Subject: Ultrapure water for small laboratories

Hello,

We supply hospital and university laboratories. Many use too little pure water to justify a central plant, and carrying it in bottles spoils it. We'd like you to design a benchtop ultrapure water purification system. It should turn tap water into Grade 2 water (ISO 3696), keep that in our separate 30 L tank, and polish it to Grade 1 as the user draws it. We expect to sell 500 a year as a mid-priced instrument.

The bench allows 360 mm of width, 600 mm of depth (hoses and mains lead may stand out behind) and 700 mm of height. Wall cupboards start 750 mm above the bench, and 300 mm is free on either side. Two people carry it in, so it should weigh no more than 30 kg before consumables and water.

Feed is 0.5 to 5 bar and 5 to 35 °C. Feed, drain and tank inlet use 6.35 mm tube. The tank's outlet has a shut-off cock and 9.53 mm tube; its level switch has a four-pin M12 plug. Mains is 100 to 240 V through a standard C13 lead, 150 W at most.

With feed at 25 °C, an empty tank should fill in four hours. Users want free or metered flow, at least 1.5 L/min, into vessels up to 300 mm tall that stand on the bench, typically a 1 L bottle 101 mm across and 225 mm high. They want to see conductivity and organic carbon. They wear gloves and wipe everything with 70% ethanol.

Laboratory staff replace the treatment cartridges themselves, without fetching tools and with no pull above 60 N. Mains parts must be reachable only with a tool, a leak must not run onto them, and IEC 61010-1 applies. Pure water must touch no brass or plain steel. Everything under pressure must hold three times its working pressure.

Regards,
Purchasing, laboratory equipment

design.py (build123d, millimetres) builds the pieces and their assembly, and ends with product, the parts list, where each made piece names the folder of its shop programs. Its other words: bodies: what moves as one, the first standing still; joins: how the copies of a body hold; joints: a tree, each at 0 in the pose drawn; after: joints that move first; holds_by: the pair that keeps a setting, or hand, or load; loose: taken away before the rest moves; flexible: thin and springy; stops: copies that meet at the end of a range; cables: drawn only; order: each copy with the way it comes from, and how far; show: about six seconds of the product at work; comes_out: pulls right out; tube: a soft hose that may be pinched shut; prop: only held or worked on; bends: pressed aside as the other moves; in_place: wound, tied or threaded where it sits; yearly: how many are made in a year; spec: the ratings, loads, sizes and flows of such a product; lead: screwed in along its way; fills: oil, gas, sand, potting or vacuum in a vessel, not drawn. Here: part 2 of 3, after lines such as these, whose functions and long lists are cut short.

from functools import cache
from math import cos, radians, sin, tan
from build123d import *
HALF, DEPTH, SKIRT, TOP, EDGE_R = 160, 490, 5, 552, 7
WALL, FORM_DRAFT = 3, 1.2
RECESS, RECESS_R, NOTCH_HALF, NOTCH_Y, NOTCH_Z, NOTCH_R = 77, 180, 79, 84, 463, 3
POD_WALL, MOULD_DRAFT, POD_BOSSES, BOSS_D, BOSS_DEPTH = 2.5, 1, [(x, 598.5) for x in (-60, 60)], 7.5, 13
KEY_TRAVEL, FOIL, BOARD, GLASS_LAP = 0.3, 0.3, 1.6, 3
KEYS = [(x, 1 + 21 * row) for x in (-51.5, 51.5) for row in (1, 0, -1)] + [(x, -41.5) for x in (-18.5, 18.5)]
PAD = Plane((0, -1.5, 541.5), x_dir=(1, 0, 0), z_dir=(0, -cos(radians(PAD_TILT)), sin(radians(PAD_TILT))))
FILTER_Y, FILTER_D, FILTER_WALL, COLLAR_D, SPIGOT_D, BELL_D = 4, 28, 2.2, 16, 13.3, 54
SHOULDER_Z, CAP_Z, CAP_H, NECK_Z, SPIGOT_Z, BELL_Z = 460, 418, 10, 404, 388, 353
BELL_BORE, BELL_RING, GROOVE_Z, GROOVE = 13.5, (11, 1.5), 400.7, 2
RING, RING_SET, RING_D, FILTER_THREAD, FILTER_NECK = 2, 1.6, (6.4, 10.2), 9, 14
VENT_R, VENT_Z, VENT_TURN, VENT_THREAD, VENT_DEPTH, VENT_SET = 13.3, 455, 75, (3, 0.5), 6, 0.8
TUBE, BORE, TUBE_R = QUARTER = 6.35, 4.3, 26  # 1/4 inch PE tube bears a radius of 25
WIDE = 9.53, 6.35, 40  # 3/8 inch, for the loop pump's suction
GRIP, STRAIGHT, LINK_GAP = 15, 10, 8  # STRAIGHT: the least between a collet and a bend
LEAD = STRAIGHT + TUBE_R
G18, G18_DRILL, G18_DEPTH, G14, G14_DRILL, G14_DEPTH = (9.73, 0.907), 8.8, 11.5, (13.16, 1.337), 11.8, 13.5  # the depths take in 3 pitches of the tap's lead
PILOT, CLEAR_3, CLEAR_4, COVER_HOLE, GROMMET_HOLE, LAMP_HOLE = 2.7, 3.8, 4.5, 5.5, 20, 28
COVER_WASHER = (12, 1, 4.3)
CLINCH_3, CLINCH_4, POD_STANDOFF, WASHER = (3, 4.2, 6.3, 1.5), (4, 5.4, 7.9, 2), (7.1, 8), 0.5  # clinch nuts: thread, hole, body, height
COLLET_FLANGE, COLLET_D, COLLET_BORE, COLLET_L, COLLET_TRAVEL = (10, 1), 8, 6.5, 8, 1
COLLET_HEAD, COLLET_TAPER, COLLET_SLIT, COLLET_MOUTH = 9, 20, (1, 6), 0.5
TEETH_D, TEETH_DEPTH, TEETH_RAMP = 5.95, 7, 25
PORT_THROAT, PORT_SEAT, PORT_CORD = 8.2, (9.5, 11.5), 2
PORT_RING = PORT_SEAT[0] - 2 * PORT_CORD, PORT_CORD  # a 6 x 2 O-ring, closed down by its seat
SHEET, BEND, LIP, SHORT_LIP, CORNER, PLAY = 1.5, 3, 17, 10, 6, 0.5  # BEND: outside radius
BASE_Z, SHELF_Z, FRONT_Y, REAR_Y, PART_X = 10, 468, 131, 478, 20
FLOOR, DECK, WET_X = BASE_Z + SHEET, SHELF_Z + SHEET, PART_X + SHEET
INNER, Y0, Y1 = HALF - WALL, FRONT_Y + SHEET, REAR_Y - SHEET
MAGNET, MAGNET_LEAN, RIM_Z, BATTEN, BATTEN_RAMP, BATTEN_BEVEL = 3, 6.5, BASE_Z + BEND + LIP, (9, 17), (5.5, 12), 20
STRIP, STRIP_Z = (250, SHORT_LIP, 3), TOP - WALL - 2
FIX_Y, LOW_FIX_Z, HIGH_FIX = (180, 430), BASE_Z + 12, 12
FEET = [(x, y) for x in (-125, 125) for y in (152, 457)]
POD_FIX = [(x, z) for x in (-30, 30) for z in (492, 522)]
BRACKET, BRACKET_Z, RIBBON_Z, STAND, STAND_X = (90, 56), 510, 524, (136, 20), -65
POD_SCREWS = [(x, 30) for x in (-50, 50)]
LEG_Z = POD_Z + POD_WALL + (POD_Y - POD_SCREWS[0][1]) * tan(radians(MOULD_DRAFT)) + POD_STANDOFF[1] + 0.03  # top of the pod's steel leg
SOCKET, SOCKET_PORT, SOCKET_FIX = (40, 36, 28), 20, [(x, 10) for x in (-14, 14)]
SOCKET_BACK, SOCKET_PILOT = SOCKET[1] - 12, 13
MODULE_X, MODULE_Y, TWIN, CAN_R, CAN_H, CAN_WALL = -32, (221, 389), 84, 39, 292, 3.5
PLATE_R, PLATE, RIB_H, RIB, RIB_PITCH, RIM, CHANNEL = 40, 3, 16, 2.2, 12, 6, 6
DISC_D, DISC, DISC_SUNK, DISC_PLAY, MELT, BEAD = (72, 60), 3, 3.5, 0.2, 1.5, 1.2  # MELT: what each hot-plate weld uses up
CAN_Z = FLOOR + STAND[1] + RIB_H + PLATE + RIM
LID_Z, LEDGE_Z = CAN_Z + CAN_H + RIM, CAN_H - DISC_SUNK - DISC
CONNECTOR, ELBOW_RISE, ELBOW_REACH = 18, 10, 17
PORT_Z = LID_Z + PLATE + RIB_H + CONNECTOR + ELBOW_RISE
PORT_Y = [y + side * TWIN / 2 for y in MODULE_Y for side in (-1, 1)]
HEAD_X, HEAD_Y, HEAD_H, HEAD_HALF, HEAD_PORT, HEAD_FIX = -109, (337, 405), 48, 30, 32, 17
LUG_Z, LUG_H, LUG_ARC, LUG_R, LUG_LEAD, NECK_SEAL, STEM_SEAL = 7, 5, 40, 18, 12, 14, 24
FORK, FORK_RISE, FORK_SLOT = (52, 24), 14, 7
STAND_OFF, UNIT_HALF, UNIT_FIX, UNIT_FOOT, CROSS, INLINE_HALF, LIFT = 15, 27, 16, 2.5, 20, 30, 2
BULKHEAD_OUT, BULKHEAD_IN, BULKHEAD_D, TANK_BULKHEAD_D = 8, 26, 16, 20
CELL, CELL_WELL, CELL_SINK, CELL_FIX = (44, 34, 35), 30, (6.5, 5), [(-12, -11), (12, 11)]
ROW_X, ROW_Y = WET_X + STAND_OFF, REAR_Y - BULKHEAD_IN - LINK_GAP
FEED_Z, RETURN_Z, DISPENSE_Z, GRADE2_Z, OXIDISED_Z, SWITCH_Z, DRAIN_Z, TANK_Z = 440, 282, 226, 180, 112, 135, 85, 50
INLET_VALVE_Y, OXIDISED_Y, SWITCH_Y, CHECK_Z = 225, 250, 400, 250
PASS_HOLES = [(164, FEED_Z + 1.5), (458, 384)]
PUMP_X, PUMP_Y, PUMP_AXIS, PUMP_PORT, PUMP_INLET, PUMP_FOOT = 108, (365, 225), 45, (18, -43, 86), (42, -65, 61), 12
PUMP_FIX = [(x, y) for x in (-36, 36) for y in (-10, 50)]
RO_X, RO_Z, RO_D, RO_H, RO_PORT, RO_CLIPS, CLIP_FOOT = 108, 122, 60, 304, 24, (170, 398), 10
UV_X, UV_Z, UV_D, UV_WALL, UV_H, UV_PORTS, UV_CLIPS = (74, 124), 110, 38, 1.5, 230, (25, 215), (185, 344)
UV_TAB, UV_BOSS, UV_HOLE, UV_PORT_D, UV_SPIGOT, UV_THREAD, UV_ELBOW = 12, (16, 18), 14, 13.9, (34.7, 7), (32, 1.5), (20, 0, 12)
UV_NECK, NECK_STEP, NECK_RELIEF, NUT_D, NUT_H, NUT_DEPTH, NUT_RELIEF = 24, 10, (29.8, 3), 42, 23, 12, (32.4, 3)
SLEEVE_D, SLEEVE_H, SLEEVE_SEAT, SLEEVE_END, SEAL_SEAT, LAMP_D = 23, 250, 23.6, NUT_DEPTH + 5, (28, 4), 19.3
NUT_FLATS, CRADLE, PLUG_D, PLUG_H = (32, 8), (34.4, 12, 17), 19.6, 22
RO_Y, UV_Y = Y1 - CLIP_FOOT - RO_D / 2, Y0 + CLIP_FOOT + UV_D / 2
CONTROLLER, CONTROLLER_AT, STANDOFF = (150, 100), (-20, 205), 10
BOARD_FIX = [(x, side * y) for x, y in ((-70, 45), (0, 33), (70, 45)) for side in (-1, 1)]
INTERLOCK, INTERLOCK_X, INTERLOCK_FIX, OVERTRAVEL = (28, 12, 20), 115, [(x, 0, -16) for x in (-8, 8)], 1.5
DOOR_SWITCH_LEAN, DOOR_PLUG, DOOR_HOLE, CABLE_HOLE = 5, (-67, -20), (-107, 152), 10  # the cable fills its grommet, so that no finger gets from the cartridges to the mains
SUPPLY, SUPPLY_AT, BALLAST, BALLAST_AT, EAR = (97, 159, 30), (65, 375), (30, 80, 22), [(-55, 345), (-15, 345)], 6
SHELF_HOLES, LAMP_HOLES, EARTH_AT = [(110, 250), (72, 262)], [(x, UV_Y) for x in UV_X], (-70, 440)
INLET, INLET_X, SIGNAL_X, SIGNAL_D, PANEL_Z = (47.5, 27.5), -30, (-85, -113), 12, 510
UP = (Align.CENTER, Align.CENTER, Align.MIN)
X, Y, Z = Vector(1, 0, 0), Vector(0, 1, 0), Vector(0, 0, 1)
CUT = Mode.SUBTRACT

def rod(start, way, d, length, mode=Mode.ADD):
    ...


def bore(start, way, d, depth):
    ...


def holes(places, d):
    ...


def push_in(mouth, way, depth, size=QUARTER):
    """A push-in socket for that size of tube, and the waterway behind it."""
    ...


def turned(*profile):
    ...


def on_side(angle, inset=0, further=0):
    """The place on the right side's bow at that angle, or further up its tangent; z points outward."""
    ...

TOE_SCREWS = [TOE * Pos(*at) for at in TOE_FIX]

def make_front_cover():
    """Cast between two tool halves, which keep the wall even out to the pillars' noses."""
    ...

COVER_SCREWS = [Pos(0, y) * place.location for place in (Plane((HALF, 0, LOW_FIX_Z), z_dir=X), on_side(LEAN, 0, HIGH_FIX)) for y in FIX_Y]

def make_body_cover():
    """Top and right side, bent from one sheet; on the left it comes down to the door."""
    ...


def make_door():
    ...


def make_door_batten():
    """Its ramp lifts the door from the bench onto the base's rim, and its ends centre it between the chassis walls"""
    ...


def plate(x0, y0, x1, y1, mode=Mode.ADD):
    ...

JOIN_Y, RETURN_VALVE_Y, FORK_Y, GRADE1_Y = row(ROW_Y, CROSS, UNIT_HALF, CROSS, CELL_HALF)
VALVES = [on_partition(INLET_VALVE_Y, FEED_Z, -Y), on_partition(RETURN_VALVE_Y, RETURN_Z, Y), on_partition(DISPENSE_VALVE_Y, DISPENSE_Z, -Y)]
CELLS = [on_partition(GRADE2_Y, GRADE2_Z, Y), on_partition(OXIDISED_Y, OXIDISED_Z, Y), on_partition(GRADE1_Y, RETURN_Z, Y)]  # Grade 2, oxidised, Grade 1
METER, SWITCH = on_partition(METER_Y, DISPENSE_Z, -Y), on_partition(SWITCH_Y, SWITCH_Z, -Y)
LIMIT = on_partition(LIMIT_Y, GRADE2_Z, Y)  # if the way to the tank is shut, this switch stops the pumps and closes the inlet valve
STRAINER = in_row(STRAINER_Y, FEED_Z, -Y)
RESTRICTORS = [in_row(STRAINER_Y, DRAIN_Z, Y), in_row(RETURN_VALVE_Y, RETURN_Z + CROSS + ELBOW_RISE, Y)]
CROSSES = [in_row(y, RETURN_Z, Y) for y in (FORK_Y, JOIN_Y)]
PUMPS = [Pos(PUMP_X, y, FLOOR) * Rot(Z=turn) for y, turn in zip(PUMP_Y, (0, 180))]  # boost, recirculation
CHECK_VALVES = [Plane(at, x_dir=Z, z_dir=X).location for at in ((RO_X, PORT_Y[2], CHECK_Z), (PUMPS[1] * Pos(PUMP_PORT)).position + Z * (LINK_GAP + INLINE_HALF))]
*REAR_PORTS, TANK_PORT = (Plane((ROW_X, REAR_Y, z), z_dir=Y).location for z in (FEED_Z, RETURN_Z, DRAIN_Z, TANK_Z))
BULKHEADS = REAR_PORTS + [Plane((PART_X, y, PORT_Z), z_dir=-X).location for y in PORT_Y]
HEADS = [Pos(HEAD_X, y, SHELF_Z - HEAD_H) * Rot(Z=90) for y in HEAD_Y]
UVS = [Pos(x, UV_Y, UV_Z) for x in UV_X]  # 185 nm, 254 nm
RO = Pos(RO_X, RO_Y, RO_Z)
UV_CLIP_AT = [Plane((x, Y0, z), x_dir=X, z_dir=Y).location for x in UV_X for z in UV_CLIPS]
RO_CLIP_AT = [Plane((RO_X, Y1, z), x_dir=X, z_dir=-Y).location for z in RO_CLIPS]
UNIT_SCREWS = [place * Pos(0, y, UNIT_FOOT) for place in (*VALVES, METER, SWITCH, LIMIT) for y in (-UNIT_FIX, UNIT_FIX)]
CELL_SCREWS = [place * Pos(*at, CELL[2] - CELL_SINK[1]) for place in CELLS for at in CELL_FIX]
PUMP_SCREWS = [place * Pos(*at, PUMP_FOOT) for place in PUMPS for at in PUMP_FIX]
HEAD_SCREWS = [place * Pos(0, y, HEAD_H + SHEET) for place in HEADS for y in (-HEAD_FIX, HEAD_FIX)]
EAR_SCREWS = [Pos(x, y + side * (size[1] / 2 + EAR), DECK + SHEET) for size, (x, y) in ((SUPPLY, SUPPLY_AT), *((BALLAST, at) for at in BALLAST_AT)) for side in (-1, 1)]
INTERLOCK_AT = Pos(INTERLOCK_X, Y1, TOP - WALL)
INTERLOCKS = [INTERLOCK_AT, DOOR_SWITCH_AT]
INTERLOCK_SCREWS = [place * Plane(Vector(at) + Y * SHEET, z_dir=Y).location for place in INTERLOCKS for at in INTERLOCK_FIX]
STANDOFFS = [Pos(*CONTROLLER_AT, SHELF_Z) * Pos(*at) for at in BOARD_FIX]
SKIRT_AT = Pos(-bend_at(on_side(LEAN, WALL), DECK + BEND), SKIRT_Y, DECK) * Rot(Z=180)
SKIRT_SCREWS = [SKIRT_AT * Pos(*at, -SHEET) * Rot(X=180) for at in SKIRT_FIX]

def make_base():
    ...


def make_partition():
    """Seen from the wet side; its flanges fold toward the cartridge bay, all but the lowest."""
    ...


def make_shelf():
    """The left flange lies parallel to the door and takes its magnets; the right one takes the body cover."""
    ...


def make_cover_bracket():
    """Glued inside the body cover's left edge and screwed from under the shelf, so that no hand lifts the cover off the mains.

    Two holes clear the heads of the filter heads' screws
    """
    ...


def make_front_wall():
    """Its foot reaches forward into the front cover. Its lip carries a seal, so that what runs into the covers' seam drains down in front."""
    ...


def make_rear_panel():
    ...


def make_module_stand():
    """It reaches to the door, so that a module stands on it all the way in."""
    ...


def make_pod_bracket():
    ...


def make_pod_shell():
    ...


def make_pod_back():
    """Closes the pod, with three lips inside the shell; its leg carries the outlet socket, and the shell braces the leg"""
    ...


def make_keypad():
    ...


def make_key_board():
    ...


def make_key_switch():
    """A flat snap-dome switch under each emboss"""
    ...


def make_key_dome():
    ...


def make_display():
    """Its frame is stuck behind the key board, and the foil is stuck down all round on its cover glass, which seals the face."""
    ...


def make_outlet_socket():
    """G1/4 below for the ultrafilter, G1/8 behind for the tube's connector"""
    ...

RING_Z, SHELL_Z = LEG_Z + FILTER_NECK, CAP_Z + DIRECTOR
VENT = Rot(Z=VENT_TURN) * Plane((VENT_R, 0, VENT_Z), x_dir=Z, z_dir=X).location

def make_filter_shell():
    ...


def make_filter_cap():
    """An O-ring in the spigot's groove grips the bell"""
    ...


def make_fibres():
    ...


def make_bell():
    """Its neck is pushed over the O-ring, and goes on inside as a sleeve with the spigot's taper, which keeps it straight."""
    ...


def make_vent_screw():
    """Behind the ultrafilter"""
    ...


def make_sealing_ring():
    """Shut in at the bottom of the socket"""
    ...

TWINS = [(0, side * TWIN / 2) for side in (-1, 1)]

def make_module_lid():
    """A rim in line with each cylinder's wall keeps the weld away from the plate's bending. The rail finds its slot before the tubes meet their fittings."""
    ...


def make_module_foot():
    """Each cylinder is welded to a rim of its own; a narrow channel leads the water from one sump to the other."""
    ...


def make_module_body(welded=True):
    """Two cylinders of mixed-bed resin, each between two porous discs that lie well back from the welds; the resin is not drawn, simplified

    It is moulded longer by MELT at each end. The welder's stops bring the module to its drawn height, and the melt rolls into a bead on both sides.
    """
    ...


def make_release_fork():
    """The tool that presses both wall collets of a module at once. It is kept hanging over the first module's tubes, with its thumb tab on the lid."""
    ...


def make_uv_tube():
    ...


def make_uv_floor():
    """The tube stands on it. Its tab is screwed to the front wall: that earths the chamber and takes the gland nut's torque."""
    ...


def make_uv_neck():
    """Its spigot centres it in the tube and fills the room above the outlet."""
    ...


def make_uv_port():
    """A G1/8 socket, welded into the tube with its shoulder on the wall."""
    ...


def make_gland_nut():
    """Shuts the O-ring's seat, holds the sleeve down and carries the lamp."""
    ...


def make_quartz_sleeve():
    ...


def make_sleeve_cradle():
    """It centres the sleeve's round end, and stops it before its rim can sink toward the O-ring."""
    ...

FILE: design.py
@cache
def make_lamp():
    """A single-ended lamp, 212 long."""
    return turned((0, 0), (6, 0), (6, -13), (9, -13), (9, -25), (7.5, -25), (7.5, -200), (9, -200), (9, -212), (0, -212))


@cache
def make_lamp_plug():
    """The rubber plug on the ballast's cable grips the lamp's cap and is pushed into the gland nut; fingers hook under its flange."""
    return turned((0, PLUG_H), (8, PLUG_H), (11, PLUG_H - 2), (11, PLUG_H - 5), (7, PLUG_H - 6), (7, 5), (11, 3), (11, 0),
                  (PLUG_D / 2, 0), (PLUG_D / 2, -6), (PLUG_D / 2 - 0.8, -8), (5.8, -8), (5.8, 0), (0, 0))


@cache
def make_cell_body():
    """G1/8 ports at both ends, and a G1/4 well in which the water washes the probe."""
    length, _, height = CELL
    with BuildPart() as body:
        Box(*CELL, align=UP)
        bore((0, 0, height), -Z, G14[0], G14_DEPTH)
        bore((0, 0, height), -Z, G14_DRILL, CELL_WELL)
        for way in (X, -X):
            bore(Z * STAND_OFF - way * length / 2, way, G18[0], G18_DEPTH)
            bore(Z * STAND_OFF - way * length / 2, way, G18_DRILL, length / 2)
        for at in CELL_FIX:
            bore(at, Z, CLEAR_3, height)
            bore((*at, height), -Z, *CELL_SINK)
    return body.part


@cache
def make_probe():
    with BuildPart() as probe:
        with BuildSketch():
            RegularPolygon(8.5, 6, major_radius=False, rotation=20)
        extrude(amount=6)
        rod((0, 0, 6), Z, 10, 10)
        rod((0, 0, 0), -Z, G14[0], 8)
        rod((0, 0, 0), -Z, 6, CELL_WELL - 3)
    return probe.part


# ---- Bought units of the water circuit, each flowing along its own x

@cache
def make_connector():
    with BuildPart() as connector:
        with BuildSketch():
            RegularPolygon(7, 6, major_radius=False)
        extrude(amount=6)
        rod((0, 0, 0), Z, 13, CONNECTOR - 2)
        rod((0, 0, -7), Z, G18[0], CONNECTOR + 7)
        push_in((0, 0, CONNECTOR), -Z, CONNECTOR + 7)
    return connector.part


@cache
def make_elbow():
    """A stem down into a push-in socket, in which it swivels, and a socket for a tube."""
    with BuildPart() as elbow:
        rod((0, 0, -7), Z, 13, 14)
        rod((0, 0, 0), X, 12, ELBOW_REACH)
        rod((0, 0, 0), -Z, TUBE, ELBOW_RISE + GRIP)
        push_in(X * ELBOW_REACH, -X, ELBOW_REACH + 2)
        bore((0, 0, 0), -Z, 3.8, ELBOW_RISE + GRIP)
    return elbow.part


@cache
def make_uv_elbow():
    """Steel, so that the lamp's light ends in it and reaches no plastic."""
    reach, _, rise = UV_ELBOW
    with BuildPart() as elbow:
        with BuildSketch():
            RegularPolygon(7, 6, major_radius=False)
        extrude(amount=5)
        rod((0, 0, 0), Z, 13, rise + 7)
        rod((0, 0, rise), X, 12, reach)
        rod((0, 0, 0), -Z, G18[0], 7)
        push_in(UV_ELBOW, -X, reach)
        bore((0, 0, rise + 3), -Z, BORE + 0.2, rise + 10)
    return elbow.part


def collet_room():
    """A throat, the taper that the collet's spread heads lie against, the O-ring's seat and the tube's stop."""
    rim, face, throat, seat, guide = COLLET_FLANGE[0] / 2, COLLET_FLANGE[1] + COLLET_TRAVEL, PORT_THROAT / 2, PORT_SEAT[0] / 2, COLLET_BORE / 2
    spread = (COLLET_HEAD + TUBE - TEETH_D) / 2
    taper = [(r, (spread - r) / tan(radians(COLLET_TAPER)) - TEETH_DEPTH) for r in (throat, seat)]
    return turned((0, 0), (rim, 0), (rim, -face), (throat, -face), *taper, (seat, -PORT_SEAT[1]), (guide, -PORT_SEAT[1]), (guide, -GRIP), (0, -GRIP))


@cache
def make_collet():
    """The tube spreads four toothed legs. A pull wedges their heads in the union's taper, and pressing the flange frees them.

    The moulded-in stainless teeth are drawn in one with the legs
    """
    rim, r, head, inner, tooth = (d / 2 for d in (COLLET_FLANGE[0], COLLET_D, COLLET_HEAD, COLLET_BORE, TEETH_D))
    with BuildPart() as collet:
        add(turned((inner, -COLLET_MOUTH), (inner + COLLET_MOUTH, 0), (rim, 0), (rim, -COLLET_FLANGE[1]), (r, -COLLET_FLANGE[1]),
                   (r, (head - r) / tan(radians(COLLET_TAPER)) - TEETH_DEPTH), (head, -TEETH_DEPTH), (r, -COLLET_L), (inner, -COLLET_L),
                   (inner, -TEETH_DEPTH), (tooth, -TEETH_DEPTH), (inner, (inner - tooth) / tan(radians(TEETH_RAMP)) - TEETH_DEPTH)))
        with Locations((0, 0, -COLLET_L)), PolarLocations(r, 4):
            Box(r, *COLLET_SLIT, align=UP, mode=CUT)
    return collet.part


@cache
def make_bulkhead(d, size=QUARTER):
    with BuildPart() as union:
        with BuildSketch():
            RegularPolygon(d / 2 + 2, 6, major_radius=False)
        extrude(amount=BULKHEAD_OUT - 2)
        rod((0, 0, 0), -Z, d, BULKHEAD_IN - 2)
        rod((0, 0, -BULKHEAD_IN), Z, d - 6, BULKHEAD_IN + BULKHEAD_OUT)
        push_in((0, 0, BULKHEAD_OUT), -Z, BULKHEAD_IN, size)
        push_in((0, 0, -BULKHEAD_IN), Z, BULKHEAD_IN, size)
        if size == QUARTER:
            with Locations((0, 0, BULKHEAD_OUT)):
                add(collet_room(), mode=CUT)
    return union.part


@cache
def make_inline(d, throat=BORE):
    """A strainer, check valve or restrictor, which hangs in its tubes."""
    with BuildPart() as unit:
        rod((-INLINE_HALF, 0, 0), X, 10, 2 * INLINE_HALF)
        rod((2 - INLINE_HALF, 0, 0), X, 14, 2 * INLINE_HALF - 4)
        rod((-14, 0, 0), X, d, 28)
        for way in (X, -X):
            push_in(way * -INLINE_HALF, way, INLINE_HALF - 5)
        bore((-5, 0, 0), X, throat, 10)
    return unit.part


@cache
def make_cross():
    with BuildPart() as cross:
        Box(16, 16, 16)
        for way in (X, -X, Y, -Y):
            rod((0, 0, 0), way, 14, CROSS)
        for way in (X, -X, Y, -Y):
            push_in(way * CROSS, -way, CROSS)
        Box(6, 6, 6, mode=CUT)
    return cross.part


def unit_body():
    """The foot, body and two push-in ends of a unit that is screwed to the partition."""
    Box(16, 2 * UNIT_FIX + 10, UNIT_FOOT, align=UP)
    Box(30, 24, 26, align=UP)
    rod((-UNIT_HALF, 0, STAND_OFF), X, 14, 2 * UNIT_HALF)
    for y in (-UNIT_FIX, UNIT_FIX):
        bore((0, y, 0), Z, CLEAR_3, UNIT_FOOT)


@cache
def make_valve():
    """The inlet rises into a chamber; the plunger shuts the orifice in its floor."""
    with BuildPart() as valve:
        unit_body()
        with Locations((0, 0, 26)):
            Box(28, 24, 32, align=UP)
        push_in((-UNIT_HALF, 0, STAND_OFF), X, UNIT_HALF - 7)
        push_in((UNIT_HALF, 0, STAND_OFF), -X, UNIT_HALF)
        for x in (-7, 0):
            bore((x, 0, STAND_OFF - 3), Z, BORE + 0.2, 9)
        bore((0, 0, 20), Z, 20, 4.5)
        bore((0, 0, 20), Z, 8.2, 24 + LIFT)
    return valve.part


@cache
def make_plunger():
    return turned((0, 20), (4, 20), (4, 44), (0, 44))


@cache
def make_sensor(height):
    """The flow meter or a pressure switch."""
    with BuildPart() as sensor:
        unit_body()
        rod((0, 0, 26), Z, 22, height)
        for way in (X, -X):
            push_in(Z * STAND_OFF - way * UNIT_HALF, way, UNIT_HALF)
    return sensor.part


@cache
def make_pump(wide):
    """Motor, head with upright ports, and a plate on four rubber mounts. A wide inlet is an elbow beside the head."""
    x, y, z = PUMP_PORT
    with BuildPart() as pump:
        rod((0, y + 22, PUMP_AXIS), Y, 60, 106)
        with Locations((0, y, PUMP_AXIS)):
            Box(62, 44, 62)
        with Locations((0, 20, PUMP_FOOT - 3)):
            Box(86, 76, 3, align=UP)
            Box(30, 60, 10, align=UP)
        for at in PUMP_FIX:
            rod(at, Z, 14, PUMP_FOOT)
            bore(at, Z, CLEAR_4, PUMP_FOOT)
        for side in (1,) if wide else (-1, 1):
            rod((side * x, y, z), -Z, 14, 12)
            push_in((side * x, y, z), -Z, z - PUMP_INLET[2])
        if wide:
            rod(PUMP_INLET, Y, 18, 32)
            rod((PUMP_INLET[0], y, PUMP_INLET[2]), -X, 16, 12)
            push_in(PUMP_INLET, Y, 26, WIDE)
        bore((-x - 4, y, PUMP_INLET[2]), X, 6, x + 4 + (PUMP_INLET[0] if wide else x + 4))
    return pump.part


def lug_sweep(arc, play):
    """The room that a lug takes as its leading end goes back by arc from the stop."""
    with BuildPart() as room:
        with BuildLine():
            ramp = Helix(LUG_LEAD, LUG_LEAD * arc / 360, LUG_R, center=(0, 0, LUG_Z), direction=-Z)
        with BuildSketch(Plane.XZ), Locations((LUG_R - 2.5, LUG_Z)):
            Rectangle(5 + 8 * play, LUG_H + play)
        sweep(path=ramp, is_frenet=True)
    return Pos(0, 0, LUG_LEAD * LUG_ARC / 720) * Rot(Z=LUG_ARC / 2) * room.part


@cache
def make_filter_head():
    """Two lugs enter along y and climb their ramps in a quarter turn, to a stop."""
    groove = lug_sweep(LUG_ARC + 80, 0.08)
    with BuildPart() as head:
        Cylinder(24, HEAD_H, align=UP)
        rod((-HEAD_HALF, 0, HEAD_PORT), X, 14, 2 * HEAD_HALF)
        bore((0, 0, 0), Z, SEAL_SEAT[0], 21)
        bore((0, 0, 0), Z, 10.3, 28)
        with PolarLocations(0, 2):
            add(groove, mode=CUT)
        Box(2 * LUG_R * sin(radians(LUG_ARC / 2)) + 0.6, 2 * LUG_R + 1, LUG_Z - LUG_LEAD / 4 + LUG_H / 2 + 1.2, align=UP, mode=CUT)
        push_in((-HEAD_HALF, 0, HEAD_PORT), X, HEAD_HALF - 9)
        push_in((HEAD_HALF, 0, HEAD_PORT), -X, HEAD_HALF)
        for x in (-9, 0):
            bore((x, 0, 20), Z, BORE + 0.2, HEAD_PORT - 17)
        for y in (-HEAD_FIX, HEAD_FIX):
            bore((0, y, HEAD_H), -Z, PILOT, 14)
    return head.part


@cache
def make_pre_filter():
    """Water goes down beside the stem, through the media and up the stem; the media is left out"""
    lug = lug_sweep(LUG_ARC, 0)
    with BuildPart() as cartridge:
        add(turned((0, 27), (4.5, 27), (5.05, 26.5), (5.05, 19), (13, 19), (13.9, 18), (13.9, -1), (26, -1), (31, -8), (31, -240), (22, -250), (0, -250)))
        for z, bore_d, cord in ((NECK_SEAL, 23, 3), (STEM_SEAL, 7, 2)):  # O-ring grooves
            add(turned((bore_d / 2, z - 0.68 * cord), (bore_d / 2 + cord, z - 0.68 * cord), (bore_d / 2 + cord, z + 0.68 * cord), (bore_d / 2, z + 0.68 * cord)), mode=CUT)
        with PolarLocations(0, 2):
            add(lug)
        with Locations((0, 0, -250)):  # the fin by which it is turned
            Box(40, 8, 14, align=(Align.CENTER, Align.CENTER, Align.MAX))
        for x in (-8.5, 0):
            bore((x, 0, 27), -Z, 4, 260)
        bore((0, 0, -240), Z, 50, 10)
    return cartridge.part


def ro_elbow(x, z, way):
    rod((x, 0, z), way, 15, 17)
    rod(Vector(x, 0, z) + way * 10, -Y, 14, RO_PORT)
    push_in(Vector(x, -RO_PORT, z) + way * 10, Y, RO_PORT)
    bore(Vector(x, 0, z) + way * 13, -way, BORE + 0.2, 26)


@cache
def make_ro_housing():
    """Permeate leaves through the socket in the middle, concentrate beside it."""
    with BuildPart() as housing:
        add(turned((0, 0), (RO_D / 2, 0), (RO_D / 2, RO_H), (25, RO_H), (25, 10), (12, 10), (12, 28), (8.5, 28), (8.5, 8), (0, 8)))
        for x in (0, -18):
            ro_elbow(x, 0, -Z)
    return housing.part


@cache
def make_ro_cap():
    with BuildPart() as cap:
        add(turned((0, 0), (RO_D / 2, 0), (RO_D / 2, -20), (RO_D / 2 + 4, -20), (RO_D / 2 + 4, 6), (RO_D / 2, 10), (0, 10)))
        ro_elbow(0, 10, Z)
    return cap.part


@cache
def make_ro_element():
    with BuildPart() as element:
        add(turned((5, 0), (8.5, 0), (8.5, 22), (22.5, 22), (22.5, 255), (25, 262), (25, 266), (22.5, 266), (22.5, 280), (8.5, 280), (8.5, 293), (0, 293), (0, 280), (5, 280)))
        with PolarLocations(16, 6):
            Hole(2.5)
    return element.part


@cache
def make_clip(d):
    """A pipe clip whose jaws reach 45 degrees past the middle; the RO cap and the gland nuts rest on the upper ones; its ribs are left out"""
    with BuildPart() as clip:
        with BuildSketch(Plane.XZ):
            plate(-11, 0, 11, CLIP_FOOT + 5)
            plate(-9.5, 1.5, 9.5, CLIP_FOOT + 5, CUT)
            plate(-3, 0, 3, CLIP_FOOT)
            with Locations((0, CLIP_FOOT + d / 2)):
                Circle(d / 2 + 1.2)
                Circle(d / 2 - 0.3, mode=CUT)
                Polygon((0, 0), (d, d), (-d, d), align=None, mode=CUT)
        extrude(amount=8, both=True)
        bore((0, 0, 0), Z, PILOT, CLIP_FOOT - 1)
    return clip.part


@cache
def make_tube(*corners, size=QUARTER):
    outside, inside, radius = size
    with BuildPart() as tube:
        with BuildLine() as path:
            FilletPolyline(*corners, radius=radius) if len(corners) > 2 else Line(*corners)
        with BuildSketch(Plane(corners[0], z_dir=Vector(corners[1]) - Vector(corners[0]))):
            Circle(outside / 2)
            Circle(inside / 2, mode=CUT)
        sweep(path=path.wire())
    return tube.part


# ---- Electrics and standard parts

@cache
def make_controller():
    with BuildPart() as board:
        with BuildSketch():
            Rectangle(*CONTROLLER)
            holes(BOARD_FIX, 3.2)
        extrude(amount=BOARD)
    return board.part


@cache
def make_case(size):
    """The power supply or a ballast: a case with a fixing ear at each end."""
    with BuildPart() as case:
        Box(*size, align=UP)
        Box(16, size[1] + 4 * EAR, SHEET, align=UP)
        for side in (-1, 1):
            bore((0, side * (size[1] / 2 + EAR), 0), Z, CLEAR_3, SHEET)
    return case.part


@cache
def make_mains_inlet():
    """IEC 60320 C14 with switch and fuse drawer; two catches spring out behind the panel."""
    width, height = INLET
    with BuildPart() as inlet:
        Box(width + 3, height + 3, 2.5, align=UP)
        Box(width - 0.3, height - 0.3, 26, align=(Align.CENTER, Align.CENTER, Align.MAX))
        with Locations((0, 0, -SHEET - 1.1)):
            Box(10, height + 1, 2)
        with Locations((-10, 0, 2.5)):
            Box(24.5, 16.5, 32, mode=CUT)
        with Locations((-17, -2, -13.5), (-3, -2, -13.5), (-10, 2, -13.5)):
            Box(2, 4, 13, align=UP)
        with Locations((16, 0, 2.5)):
            Box(10, 18, 3, align=UP)
    return inlet.part


@cache
def make_interlock():
    """The body cover or the door holds its button down; without that it breaks the 24 V, and with it lamps, pumps and valves."""
    with BuildPart() as switch:
        with Locations((0, 0, -OVERTRAVEL - PLAY)):
            Box(*INTERLOCK, align=(Align.CENTER, Align.MAX, Align.MAX))
        bore((0, -INTERLOCK[1] / 2, 0), -Z, 6.2, 12 + OVERTRAVEL)
        for at in INTERLOCK_FIX:
            bore(at, -Y, PILOT, 10)
    return switch.part


@cache
def make_signal_socket():
    return turned((0, -4), (4.5, -4), (4.5, 6), (SIGNAL_D / 2, 6), (SIGNAL_D / 2, 2), (7.5, 2), (7.5, 0), (SIGNAL_D / 2, 0), (SIGNAL_D / 2, -12), (0, -12))


@cache
def make_dongle():
    return turned((0, -4), (4.5, -4), (4.5, 6), (7, 6), (7, 22), (5, 26), (0, 26))


@cache
def make_grommet(hole):
    r = hole / 2
    return turned((r - 2.5, -2), (r + 1.2, -2), (r + 1.2, 0), (r, 0), (r, SHEET), (r + 1.2, SHEET), (r + 1.2, SHEET + 2), (r - 2.5, SHEET + 2))


@cache
def make_screw(d, length, head_d, head_h, point=0.0):
    """A pan or button head with its recess; a tapping screw has a point."""
    with BuildPart() as screw:
        add(turned((0, head_h), (0.3 * head_d, head_h), (head_d / 2, 0.4 * head_h), (head_d / 2, 0), (d / 2, 0), (d / 2, (point or 0.5) - length), (0.35 if point else d / 2 - 0.5, -length), (0, -length)))
        with BuildSketch(Plane.XY.offset(head_h)):
            RegularPolygon(0.3 * d, 6, major_radius=False)
        extrude(amount=-0.6 * head_h, mode=CUT)
    return screw.part


def make_tapping(length):
    return make_screw(3.5, length, 6.6, 2.9, 2.8)


def make_m4(length):
    return make_screw(4, length, 7.6, 2.2)


def make_m3(length):
    return make_screw(3, length, 5.6, 2.4)


@cache
def make_nut(d, flats, height):
    with BuildPart() as nut:
        with BuildSketch():
            RegularPolygon(flats / 2, 6, major_radius=False)
            Circle(d / 2, mode=CUT)
        extrude(amount=height)
    return nut.part


@cache
def make_round(d, height, hole=0):
    """A disc, washer, standoff, stud, magnet or a terminal's ring; teeth, collars and barrels are left off"""
    return turned((hole / 2, 0), (d / 2, 0), (d / 2, height), (hole / 2, height))


@cache
def make_clinch_nut(d, hole, body, height):
    return turned((d / 2, -0.9), (hole / 2, -0.9), (hole / 2, 0), (body / 2, 0), (body / 2, height), (d / 2, height))


@cache
def make_foot():
    return turned((0, 0), (12.5, 0), (10.5, -BASE_Z), (0, -BASE_Z))


@cache
def make_o_ring(bore_d, cord):
    with BuildPart() as ring:
        Torus((bore_d + cord) / 2, cord / 2)
    return ring.part


# ---- Where the small pieces lie

def facing(at, way):
    return Plane(at, z_dir=way).location


def under(place, depth):
    """Turned over, that far below a place."""
    return place * Pos(0, 0, -depth) * Rot(X=180)


MODULES = [Pos(MODULE_X, y, CAN_Z) for y in MODULE_Y]  # polishing, deionising
CANS = [module * Pos(*at) for module in MODULES for at in TWINS]
UV_PORT_AT = [uv * Plane((0, UV_D / 2 - UV_WALL, z), x_dir=Z, z_dir=Y).location for uv in UVS for z in UV_PORTS]
UV_NUT_AT = [uv * Pos(0, 0, UV_H + UV_NECK - NUT_DEPTH) for uv in UVS]
KEY_AT = [PAD.location * Pos(*at, -FOIL) for at in KEYS]
OUTLET = Pos(0, FILTER_Y, LEG_Z)
CONNECTORS = [cell * Plane((side * CELL[0] / 2, 0, STAND_OFF), x_dir=Y, z_dir=X * side).location for cell in CELLS for side in (-1, 1)] \
    + [OUTLET * facing((0, SOCKET_BACK, SOCKET_PORT), Y)] + [Pos(MODULE_X, y, LID_Z + PLATE + RIB_H) for y in PORT_Y]
UV_ELBOWS = [port * Pos(0, 0, UV_BOSS[1]) * Rot(Z=turn) for port, turn in zip(UV_PORT_AT, (0, 180, -20, -150))]
ELBOWS = [Pos(ROW_X, y, RETURN_Z + CROSS + ELBOW_RISE) * Rot(Z=turn) for y, turn in ((FORK_Y, 90), (JOIN_Y, -90))] \
    + [Plane((PART_X + BULKHEAD_IN + ELBOW_RISE, y, PORT_Z), x_dir=-Z, z_dir=X).location * Rot(Z=turn) for y, turn in zip(PORT_Y[::3], (15, -50))]
STUB = (ELBOW_REACH - GRIP, 0, 0), (PART_X - BULKHEAD_OUT + GRIP - MODULE_X, 0, 0)  # soft tube from a module's elbow into the wall: it takes up the scatter in height
COLLETS = [place * Pos(0, 0, BULKHEAD_OUT) for place in BULKHEADS]
FORK_AT = Pos(PART_X - BULKHEAD_OUT - PLAY - BEND, MODULE_Y[0], PORT_Z + FORK_RISE)
TAB_SCREWS = [facing((x, Y0 + SHEET, UV_Z - UV_TAB), Y) for x in UV_X]
BRACKET_SCREWS = [facing((x, NOTCH_Y - SHEET, z), -Y) for x, z in POD_FIX]
CLINCH_NUTS = [under(p, PUMP_FOOT + SHEET) for p in PUMP_SCREWS] + [under(p, WALL + SHEET) for p in COVER_SCREWS + TOE_SCREWS] \
    + [under(p, 2 * SHEET + WALL) for p in BRACKET_SCREWS] + [under(p, 2 * SHEET) for p in SKIRT_SCREWS + TAB_SCREWS]
SMALL_NUTS = [under(p, depth + SHEET) for screws, depth in ((UNIT_SCREWS, UNIT_FOOT), (CELL_SCREWS, CELL[2] - CELL_SINK[1]), (EAR_SCREWS, SHEET)) for p in screws]
MAGNETS = [Rot(Z=180) * Pos(0, -y) * place.location for place in (Plane((INNER - MAGNET, 0, LOW_FIX_Z), z_dir=X), on_side(MAGNET_LEAN, WALL + MAGNET)) for y in FIX_Y]
GROMMETS = [facing((PART_X, *at), X) for at in PASS_HOLES] \
    + [facing(at, Y) for at in ((ROW_X, FRONT_Y, DISPENSE_Z), (0, FRONT_Y, RIBBON_Z), (0, NOTCH_Y - SHEET, RIBBON_Z))]
SIGNALS = [facing((x, REAR_Y, PANEL_Z), Y) for x in SIGNAL_X]  # tank level, dongle
SHORT_SCREWS = [under(p, SHEET) for p in UV_CLIP_AT + RO_CLIP_AT] + INTERLOCK_SCREWS
LONG_SCREWS = HEAD_SCREWS + [under(OUTLET * Pos(*at), SHEET) for at in SOCKET_FIX] + [facing((x, NOTCH_Y, z), Y) for x, z in POD_BOSSES]
COVER_WASHERS = COVER_SCREWS + TOE_SCREWS + [facing((*at, LEG_Z - POD_STANDOFF[1] - POD_WALL - 0.09), -Z) for at in POD_SCREWS]
M4_SCREWS = [p * Pos(0, 0, COVER_WASHER[1]) for p in COVER_WASHERS] + BRACKET_SCREWS + SKIRT_SCREWS + [p * Pos(0, 0, WASHER) for p in TAB_SCREWS]
LUGS = [Pos(*EARTH_AT, DECK + z) for z in (0, 4.7)]  # the inlet's earth under a nut of its own, then the supply's


# ---- Plumbing: each port is its copy's name, its mouth and the way out of it

def port(copy, place, at, way):
    return copy, Axis(at, way).located(place)


def ends(copy, place, half, z=0):
    return [port(copy, place, (side * half, 0, z), X * side) for side in (-1, 1)]


def each(name, places, half, z=0):
    return [ends(f"{name}-{n}", place, half, z) for n, place in enumerate(places, 1)]


panel = [port(f"Bulkhead-{n}", p, (0, 0, -BULKHEAD_IN), -Z) for n, p in enumerate(BULKHEADS, 1)]
screwed = [port(f"Connector-{n}", p, (0, 0, CONNECTOR), Z) for n, p in enumerate(CONNECTORS, 1)]
valve, head = each("Valve", VALVES, UNIT_HALF, STAND_OFF), each("Filter head", HEADS, HEAD_HALF, HEAD_PORT)
check = [ends(name, place, INLINE_HALF) for name, place in zip(("Check valve-1", "Loop check valve-1"), CHECK_VALVES)]
restrictor = each("Restrictor", RESTRICTORS, INLINE_HALF)
strainer, meter = ends("Strainer-1", STRAINER, INLINE_HALF), ends("Flow meter-1", METER, UNIT_HALF, STAND_OFF)
switch, limit = ends("Pressure switch-1", SWITCH, UNIT_HALF, STAND_OFF), ends("High-pressure switch-1", LIMIT, UNIT_HALF, STAND_OFF)
bent = [port(f"Elbow-{n}", p, X * ELBOW_REACH, X) for n, p in enumerate(ELBOWS, 1)]
chamber = [port(f"UV elbow-{n}", p, UV_ELBOW, X) for n, p in enumerate(UV_ELBOWS, 1)]
tank = port("Tank bulkhead-1", TANK_PORT, (0, 0, -BULKHEAD_IN), -Z)
fork, join = ([port(f"Cross-{n}", p, way * CROSS, way) for way in (-X, X, Y, -Y)] for n, p in enumerate(CROSSES, 1))
boost = [port("Boost pump-1", PUMPS[0], (side * PUMP_PORT[0], *PUMP_PORT[1:]), Z) for side in (-1, 1)]
loop = [port("Loop pump-1", PUMPS[1], at, way) for at, way in ((PUMP_INLET, -Y), (PUMP_PORT, Z))]
permeate, concentrate = (port("RO housing-1", RO, (x, -RO_PORT, -10), -Y) for x in (0, -18))
ro_feed = port("RO cap-1", RO, (0, -RO_PORT, RO_H + 20), -Y)

LINKS = [(panel[0], strainer[0]), (restrictor[0][1], panel[2]), (join[1], panel[1]), (valve[1][1], join[0]), (fork[1], valve[1][0]), (screwed[5], fork[0]),
         (valve[2][1], meter[0]), (limit[1], screwed[0]), (head[0][1], head[1][0]), (loop[1], check[1][0]), *zip(bent, restrictor[1])]
RUNS = {  # the water rises through both UV chambers, and so drives their air out; the strainer's tube bows aside to free it
    "Strainer tube": (strainer[1], 0, 0, valve[0][0]),
    "Feed tube": (valve[0][1], LEAD, 145, head[0][0]),
    "Filtered tube": (head[1][1], 38, (-20, 465, PASS_HOLES[1][1]), (60, 452, PASS_HOLES[1][1]), 40, switch[0]),
    "Suction tube": (switch[1], LEAD, LEAD, boost[0]),
    "Pressure tube": (boost[1], 120, LEAD, ro_feed),
    "Concentrate tube": (concentrate, 65, 37, restrictor[0][0]),
    "Permeate tube": (permeate, RO_Y - RO_PORT - PORT_Y[2], 0, check[0][0]),
    "Deioniser tube": (check[0][1], PORT_Z - CHECK_Z - INLINE_HALF, 0, panel[5]),
    "Deionised tube": (bent[3], 20, 25, chamber[2]),
    "Sterile tube": (chamber[3], 15, 40, limit[0]),
    "Grade 2 tube": (screwed[1], LEAD, 0, join[3]),
    "Tank tube": (tank, LEAD, LEAD, loop[0]),
    "Oxidiser tube": (check[1][1], 37, 48, chamber[0]),
    "Oxidised tube": (chamber[1], 26, 48, screwed[2]),
    "Polisher tube": (screwed[3], 43, 43, panel[4]),
    "Polished tube": (bent[2], 20, 48, screwed[4]),
    "Dispense tube": (fork[3], LEAD, 0, valve[2][0]),
    "Outlet tube": (meter[1], 50, 66, screwed[6]),
}


def run(name, size=QUARTER):
    """A tube from port to port: the straight out of the first, its corners, and the straight into the second."""
    (_, start), lead, *corners, tail, (_, end) = RUNS[name]
    points = [start.position - start.direction * GRIP, *[start.position + start.direction * lead] * bool(lead), *corners,
              *[end.position + end.direction * tail] * bool(tail), end.position - end.direction * GRIP]
    return Pos(start.position) * make_tube(*(tuple(Vector(point) - start.position) for point in points), size=size)


if __name__ == "__main__":
    assembly = Compound(children=[
        Pos(0, 0, BASE_Z) * make_base(),  # Base-1
        Plane.YZ.offset(PART_X).location * make_partition(),  # Partition-1
        Pos(0, 0, SHELF_Z) * make_shelf(),  # Shelf-1
        Plane.XZ.offset(-Y0).location * make_front_wall(),  # Front wall-1
        Plane.XZ.offset(-REAR_Y).location * make_rear_panel(),  # Rear panel-1
        Pos(STAND_X, sum(MODULE_Y) / 2, FLOOR) * make_module_stand(),  # Module stand-1
        Pos(0, 0, BRACKET_Z) * Plane.XZ.offset(-FRONT_Y).location * make_pod_bracket(),  # Pod bracket-1
        Location() * make_front_cover(),  # Front cover-1
        Pos(0, FRONT_Y + BEND + SHORT_LIP / 2, STRIP_Z) * Box(*STRIP, align=UP),  # Foam strip-1
        Location() * make_body_cover(),  # Body cover-1
        SKIRT_AT * make_cover_bracket(),  # Cover bracket-1
        Pos(0, DEPTH) * Rot(Z=180) * make_door(),  # Door-1
        Pos(-INNER, (Y0 + Y1) / 2, RIM_Z) * Plane.YZ.location * make_door_batten(),  # Door batten-1
        *[place * make_round(6, MAGNET) for place in MAGNETS],  # Magnet
        *[Pos(*at, BASE_Z) * make_foot() for at in FEET],  # Foot
        Location() * make_pod_shell(),  # Pod shell-1
        Plane.XZ.offset(-NOTCH_Y).location * make_pod_back(),  # Pod back-1
        PAD.offset(-FOIL).location * make_keypad(),  # Keypad-1
        PAD.offset(-FOIL - BOARD).location * make_key_board(),  # Key board-1
        PAD.offset(-FOIL - BOARD).location * make_display(),  # Display-1
        *[place * make_key_switch() for place in KEY_AT],  # Key switch
        *[place * make_key_dome() for place in KEY_AT],  # Key dome
        OUTLET * make_outlet_socket(),  # Outlet socket-1
        Pos(0, FILTER_Y, RING_Z) * make_sealing_ring(),  # Sealing ring-1

        Pos(0, FILTER_Y) * make_filter_shell(),  # Filter shell-1
        Pos(0, FILTER_Y) * make_filter_cap(),  # Filter cap-1
        Pos(0, FILTER_Y, GROOVE_Z + GROOVE / 2) * make_o_ring(*BELL_RING),  # Bell O-ring-1
        Pos(0, FILTER_Y, CAP_Z - CAP_H + 2) * make_fibres(),  # Fibre membrane-1
        Pos(0, FILTER_Y) * VENT * Pos(0, 0, VENT_SET) * make_vent_screw(),  # Vent screw-1
        Pos(0, FILTER_Y) * VENT * make_round(6, 1, VENT_THREAD[0]),  # Vent washer-1
        Pos(0, FILTER_Y) * make_bell(),  # Bell-1
        *[place * make_module_body() for place in MODULES],  # Module body
        *[place * Pos(0, 0, CAN_H + RIM) * make_module_lid() for place in MODULES],  # Module lid
        *[place * Pos(0, 0, -RIM) * make_module_foot() for place in MODULES],  # Module foot
        *[place * Pos(0, 0, DISC_SUNK - DISC_PLAY) * make_round(DISC_D[0], DISC) for place in CANS],  # Lower filter disc
        *[place * Pos(0, 0, LEDGE_Z) * make_round(DISC_D[1], DISC) for place in CANS],  # Upper filter disc
        *[Pos(MODULE_X, y, PORT_Z) * make_elbow() for y in PORT_Y],  # Module elbow
        *[Pos(MODULE_X, y, PORT_Z) * make_tube(*STUB) for y in PORT_Y],  # Module tube
        FORK_AT * make_release_fork(),  # Release fork-1
        *[place * make_filter_head() for place in HEADS],  # Filter head
        *[place * make_pre_filter() for place in HEADS],  # Pre-filter
        *[place * Pos(0, 0, STEM_SEAL) * make_o_ring(7, 2) for place in HEADS],  # Stem O-ring
        *[place * Pos(0, 0, NECK_SEAL) * make_o_ring(23, 3) for place in HEADS],  # Neck O-ring
        RO * make_ro_housing(),  # RO housing-1
        RO * Pos(0, 0, RO_H) * make_ro_cap(),  # RO cap-1
        RO * Pos(0, 0, 8) * make_ro_element(),  # RO membrane-1
        *[place * make_clip(RO_D) for place in RO_CLIP_AT],  # RO clip
        *[place * make_uv_tube() for place in UVS],  # UV tube
        *[place * Pos(0, 0, -SHEET) * make_uv_floor() for place in UVS],  # UV floor
        *[place * make_sleeve_cradle() for place in UVS],  # Sleeve cradle
        *[place * Pos(0, 0, UV_H) * make_uv_neck() for place in UVS],  # UV neck
        *[place * make_uv_port() for place in UV_PORT_AT],  # UV port
        *[place * make_uv_elbow() for place in UV_ELBOWS],  # UV elbow
        *[place * make_gland_nut() for place in UV_NUT_AT],  # Gland nut
        *[place * Pos(0, 0, SLEEVE_END - SLEEVE_H) * make_quartz_sleeve() for place in UV_NUT_AT],  # Quartz sleeve
        *[place * Pos(0, 0, NUT_DEPTH - SEAL_SEAT[1] + 1.5) * make_o_ring(23, 3) for place in UV_NUT_AT],  # Sleeve O-ring
        UV_NUT_AT[0] * Pos(0, 0, NUT_H) * make_lamp(),  # Oxidising lamp-1
        UV_NUT_AT[1] * Pos(0, 0, NUT_H) * make_lamp(),  # Sterilising lamp-1
        *[place * Pos(0, 0, NUT_H) * make_lamp_plug() for place in UV_NUT_AT],  # Lamp plug
        *[place * make_clip(UV_D) for place in UV_CLIP_AT],  # UV clip
        *[place * make_cell_body() for place in CELLS],  # Cell body
        *[place * Pos(0, 0, CELL[2]) * make_probe() for place in CELLS],  # Probe
        PUMPS[0] * make_pump(False),  # Boost pump-1
        PUMPS[1] * make_pump(True),  # Loop pump-1
        *[place * make_valve() for place in VALVES],  # Valve
        *[place * make_plunger() for place in VALVES],  # Plunger
        METER * make_sensor(6),  # Flow meter-1
        SWITCH * make_sensor(20),  # Pressure switch-1
        LIMIT * make_sensor(20),  # High-pressure switch-1
        STRAINER * make_inline(22),  # Strainer-1
        CHECK_VALVES[0] * make_inline(16),  # Check valve-1
        CHECK_VALVES[1] * make_inline(16),  # Loop check valve-1
        *[place * make_inline(15, 0.8) for place in RESTRICTORS],  # Restrictor
        *[place * make_cross() for place in CROSSES],  # Cross
        *[place * make_connector() for place in CONNECTORS],  # Connector
        *[place * make_elbow() for place in ELBOWS],  # Elbow
        *[place * make_bulkhead(BULKHEAD_D) for place in BULKHEADS],  # Bulkhead
        *[place * make_collet() for place in COLLETS],  # Collet
        *[place * Pos(0, 0, PORT_CORD / 2 - PORT_SEAT[1]) * make_o_ring(*PORT_RING) for place in COLLETS],  # Port O-ring
        *[under(place, SHEET) * make_nut(BULKHEAD_D, 24, 8) for place in BULKHEADS],  # Bulkhead nut
        TANK_PORT * make_bulkhead(TANK_BULKHEAD_D, WIDE),  # Tank bulkhead-1
        under(TANK_PORT, SHEET) * make_nut(TANK_BULKHEAD_D, 30, 10),  # Tank bulkhead nut-1
        *[facing(a.position, a.direction) * make_tube((0, 0, -GRIP), (0, 0, LINK_GAP + GRIP)) for (_, a), _ in LINKS],  # Link tube
        run("Strainer tube"),  # Strainer tube-1
        run("Feed tube"),  # Feed tube-1
        run("Filtered tube"),  # Filtered tube-1
        run("Suction tube"),  # Suction tube-1
        run("Pressure tube"),  # Pressure tube-1
        run("Concentrate tube"),  # Concentrate tube-1
        run("Permeate tube"),  # Permeate tube-1
        run("Deioniser tube"),  # Deioniser tube-1
        run("Deionised tube"),  # Deionised tube-1
        run("Sterile tube"),  # Sterile tube-1
        run("Grade 2 tube"),  # Grade 2 tube-1
        run("Tank tube", WIDE),  # Tank tube-1
        run("Oxidiser tube"),  # Oxidiser tube-1
        run("Oxidised tube"),  # Oxidised tube-1
        run("Polisher tube"),  # Polisher tube-1
        run("Polished tube"),  # Polished tube-1
        run("Dispense tube"),  # Dispense tube-1
        run("Outlet tube"),  # Outlet tube-1
        BULKHEADS[0] * make_tube((0, 0, BULKHEAD_OUT - GRIP), (0, 0, 50)),  # Supply tube-1
        Pos(*CONTROLLER_AT, SHELF_Z + STANDOFF) * make_controller(),  # Controller-1
        Pos(*SUPPLY_AT, DECK) * make_case(SUPPLY),  # Power supply-1
        *[Pos(*at, DECK) * make_case(BALLAST) for at in BALLAST_AT],  # Ballast
        Plane((INLET_X, REAR_Y, PANEL_Z), x_dir=X, z_dir=Y).location * make_mains_inlet(),  # Mains inlet-1
        *[place * make_interlock() for place in INTERLOCKS],  # Interlock switch
        *[place * Pos(0, -INTERLOCK[1] / 2, -12) * make_round(6, 12) for place in INTERLOCKS],  # Interlock button
        *[place * make_signal_socket() for place in SIGNALS],  # Signal socket
        *[under(place, SHEET) * make_nut(SIGNAL_D, 18, 6) for place in SIGNALS],  # Socket nut
        SIGNALS[1] * make_dongle(),  # Dongle-1
        Pos(*EARTH_AT, SHELF_Z) * make_round(4, 12),  # Earth stud-1
        *[place * make_round(9, 1, 4.3) for place in LUGS],  # Earth lug
        *[place * make_round(8, WASHER, 4.3) for place in PUMP_SCREWS + [lug * Pos(0, 0, 1) for lug in LUGS] + TAB_SCREWS],  # Toothed washer
        *[place * make_round(*COVER_WASHER) for place in COVER_WASHERS],  # Cover washer
        *[place * Pos(0, 0, 1 + WASHER) * make_nut(4, 7, 3.2) for place in LUGS],  # Earth nut
        *[place * make_grommet(GROMMET_HOLE) for place in GROMMETS],  # Grommet
        *[Pos(*at, SHELF_Z) * make_grommet(LAMP_HOLE) for at in LAMP_HOLES],  # Lamp grommet
        *[Pos(*at, SHELF_Z) * make_grommet(LAMP_HOLE) for at in SHELF_HOLES],  # Harness grommet
        Pos(*DOOR_HOLE, SHELF_Z) * make_grommet(CABLE_HOLE),  # Cable grommet-1
        *[place * make_clinch_nut(*CLINCH_4) for place in CLINCH_NUTS],  # Clinch nut
        *[place * make_clinch_nut(*CLINCH_3) for place in SMALL_NUTS],  # Small clinch nut
        *[place * make_round(CLINCH_3[1], STANDOFF, 3) for place in STANDOFFS],  # Board standoff
        *[facing((*at, LEG_Z), -Z) * make_round(*POD_STANDOFF, 4) for at in POD_SCREWS],  # Pod standoff
        *[place * make_m3(6) for place in UNIT_SCREWS + EAR_SCREWS + [p * Pos(0, 0, STANDOFF + BOARD) for p in STANDOFFS]],  # Screw M3x6
        *[place * make_m4(8) for place in M4_SCREWS],  # Screw M4x8
        *[place * Pos(0, 0, WASHER) * make_m4(16) for place in PUMP_SCREWS],  # Screw M4x16
        *[place * make_tapping(9.5) for place in SHORT_SCREWS],  # Short tapping screw
        *[place * make_tapping(13) for place in LONG_SCREWS],  # Long tapping screw
        *[place * make_m3(35) for place in CELL_SCREWS],  # Cell screw
    ])


# ---- The product

def copies(piece, last=1, first=1):
    return [f"{piece}-{n}" for n in range(first, last + 1)]


def made(material, finish, *names, **more):
    return {name: {"folder": name.lower().replace(" ", "_"), "material": material, "finish": finish, **more} for name in names}


def bought(name, finish, material, grams, **more):
    return {"bought": name, "finish": finish, "material": material, "grams": grams, **more}


def thread(male, size, start, end, place=Location()):
    return [{"male": male, "d": size[0], "pitch": size[1], "from": (place * Pos(0, 0, start)).position, "to": (place * Pos(0, 0, end)).position}]


def joined(how, firsts, seconds):
    """Each of the first copies to its own share of the second."""
    return [[first, seconds[k * len(seconds) // len(firsts)], how] for k, first in enumerate(firsts)]


def put(names, way, travel=40):
    return {"put": [names] if isinstance(names, str) else names, "from": way, "travel": travel}


def led(names, *path):
    return {"put": [names] if isinstance(names, str) else names, "path": path}


def driven(piece, places, first, last, travel=15):
    """Fasteners that go in along their own axes; those that point the same way share a step."""
    steps = {}
    for n in range(first, last + 1):
        way = Plane(places[n - 1]).z_dir
        steps.setdefault(tuple(round(v, 3) for v in way), put([], way, travel))["put"].append(f"{piece}-{n}")
    return list(steps.values())


def group(name, *steps):
    return {"group": name, "steps": list(steps)}


def cable(finish, d, *points):
    return {"d": d, "finish": finish, "through": [["frame", Vector(at), way] for at, way in points]}


def act(name, joint, grip, at, by, curve):
    return {"act": name, "joint": joint, "from": curve[0][0], "to": curve[-1][0], "grip": grip, "at": at, "hold": "Base-1", "by": by, "curve": curve, "source": "worked"}


def plug(at):
    return Vector(*CONTROLLER_AT, SHELF_Z + STANDOFF + BOARD) + Vector(at)


def harness(plugs, hole, units):
    """From the controller through a grommet in the shelf to the top of each unit."""
    for at, spread, (unit, height, *way_points) in zip(plugs, PolarLocations(4, len(units)), units):
        through = Vector(*hole, SHELF_Z) + spread.position
        yield cable("black rubber", 3.2, (plug(at), Z), (through + Z * 8, -Z), (through - Z * 8, -Z), *way_points, ((unit * Pos(0, 0, height)).position, -Plane(unit).z_dir))


WHITE, BLUE, STEEL = "#f2f2f0 plastic", "#a9c3e0", "stainless steel 316"
supply = [Vector(*SUPPLY_AT, DECK + SUPPLY[2]) + Vector(x, side * 72) for side, xs in ((1, (-35, -25, -15)), (-1, (-35, -25))) for x in xs]  # L, N, earth, +, -
inlet = [Vector(INLET_X + x, REAR_Y - 26, PANEL_Z) for x in (10, 0, -10)]
lugs = [place.position + Z / 2 for place in LUGS]
ballasts = [Vector(*at, DECK + BALLAST[2]) for at in BALLAST_AT]
interlock = [INTERLOCK_AT.position + Vector(x, -INTERLOCK[1], -16) for x in (-4, 4)]
mouths = [place.position for place in (*REAR_PORTS, TANK_PORT)]  # feed, to the tank, drain, from the tank
OUT = [Y * -20, X * 150]  # a unit leaves its link tube, then the open right side

product = {
    "name": "Benchtop ultrapure water system",
    "yearly": 500,
    "pieces": {
        **made("steel DC01", "#c9c6b8 paint", "Base", "Partition", "Shelf", "Front wall", "Rear panel", "Module stand", "Pod bracket", "Cover bracket"),
        **made("ABS V0", WHITE, "Body cover"), **made("ABS", WHITE, "Door", "Door batten"), **made("cast polyurethane", "#f2f2f0 paint", "Front cover"),
        **made("ABS", BLUE + " plastic", "Pod shell"), **made("steel DC01", BLUE + " paint", "Pod back"),
        **made("PET", "#788dd2 plastic", "Keypad", flexible=True), **made("FR4", "green plastic", "Key board", "Controller"),
        **made("PP", WHITE, "Module body", set=True), **made("PP", WHITE, "Module lid", "Module foot", "Outlet socket", "Cell body"),
        **made("PC", "clear", "Filter shell", threads=thread(True, G14, LEG_Z, LEG_Z + FILTER_THREAD) + thread(False, VENT_THREAD, 0, -VENT_DEPTH, VENT)),
        **made("PC", "#16329c plastic", "Filter cap"), **made("PC", "clear", "Bell"), **made("silicone", "yellow rubber", "Sealing ring"),
        **made(STEEL, "stainless steel", "UV tube", "UV floor", "UV port"), **made("quartz glass", "clear", "Quartz sleeve"),
        **made(STEEL, "stainless steel", "UV neck", threads=thread(True, UV_THREAD, NECK_STEP + NECK_RELIEF[1], UV_NECK)),
        **made("PVDF", "#e8e4d8 plastic", "Gland nut", threads=thread(False, UV_THREAD, 0, NUT_DEPTH - NUT_RELIEF[1])),
        **made("PTFE", WHITE, "Sleeve cradle"), **made(STEEL, "stainless steel", "Release fork"),
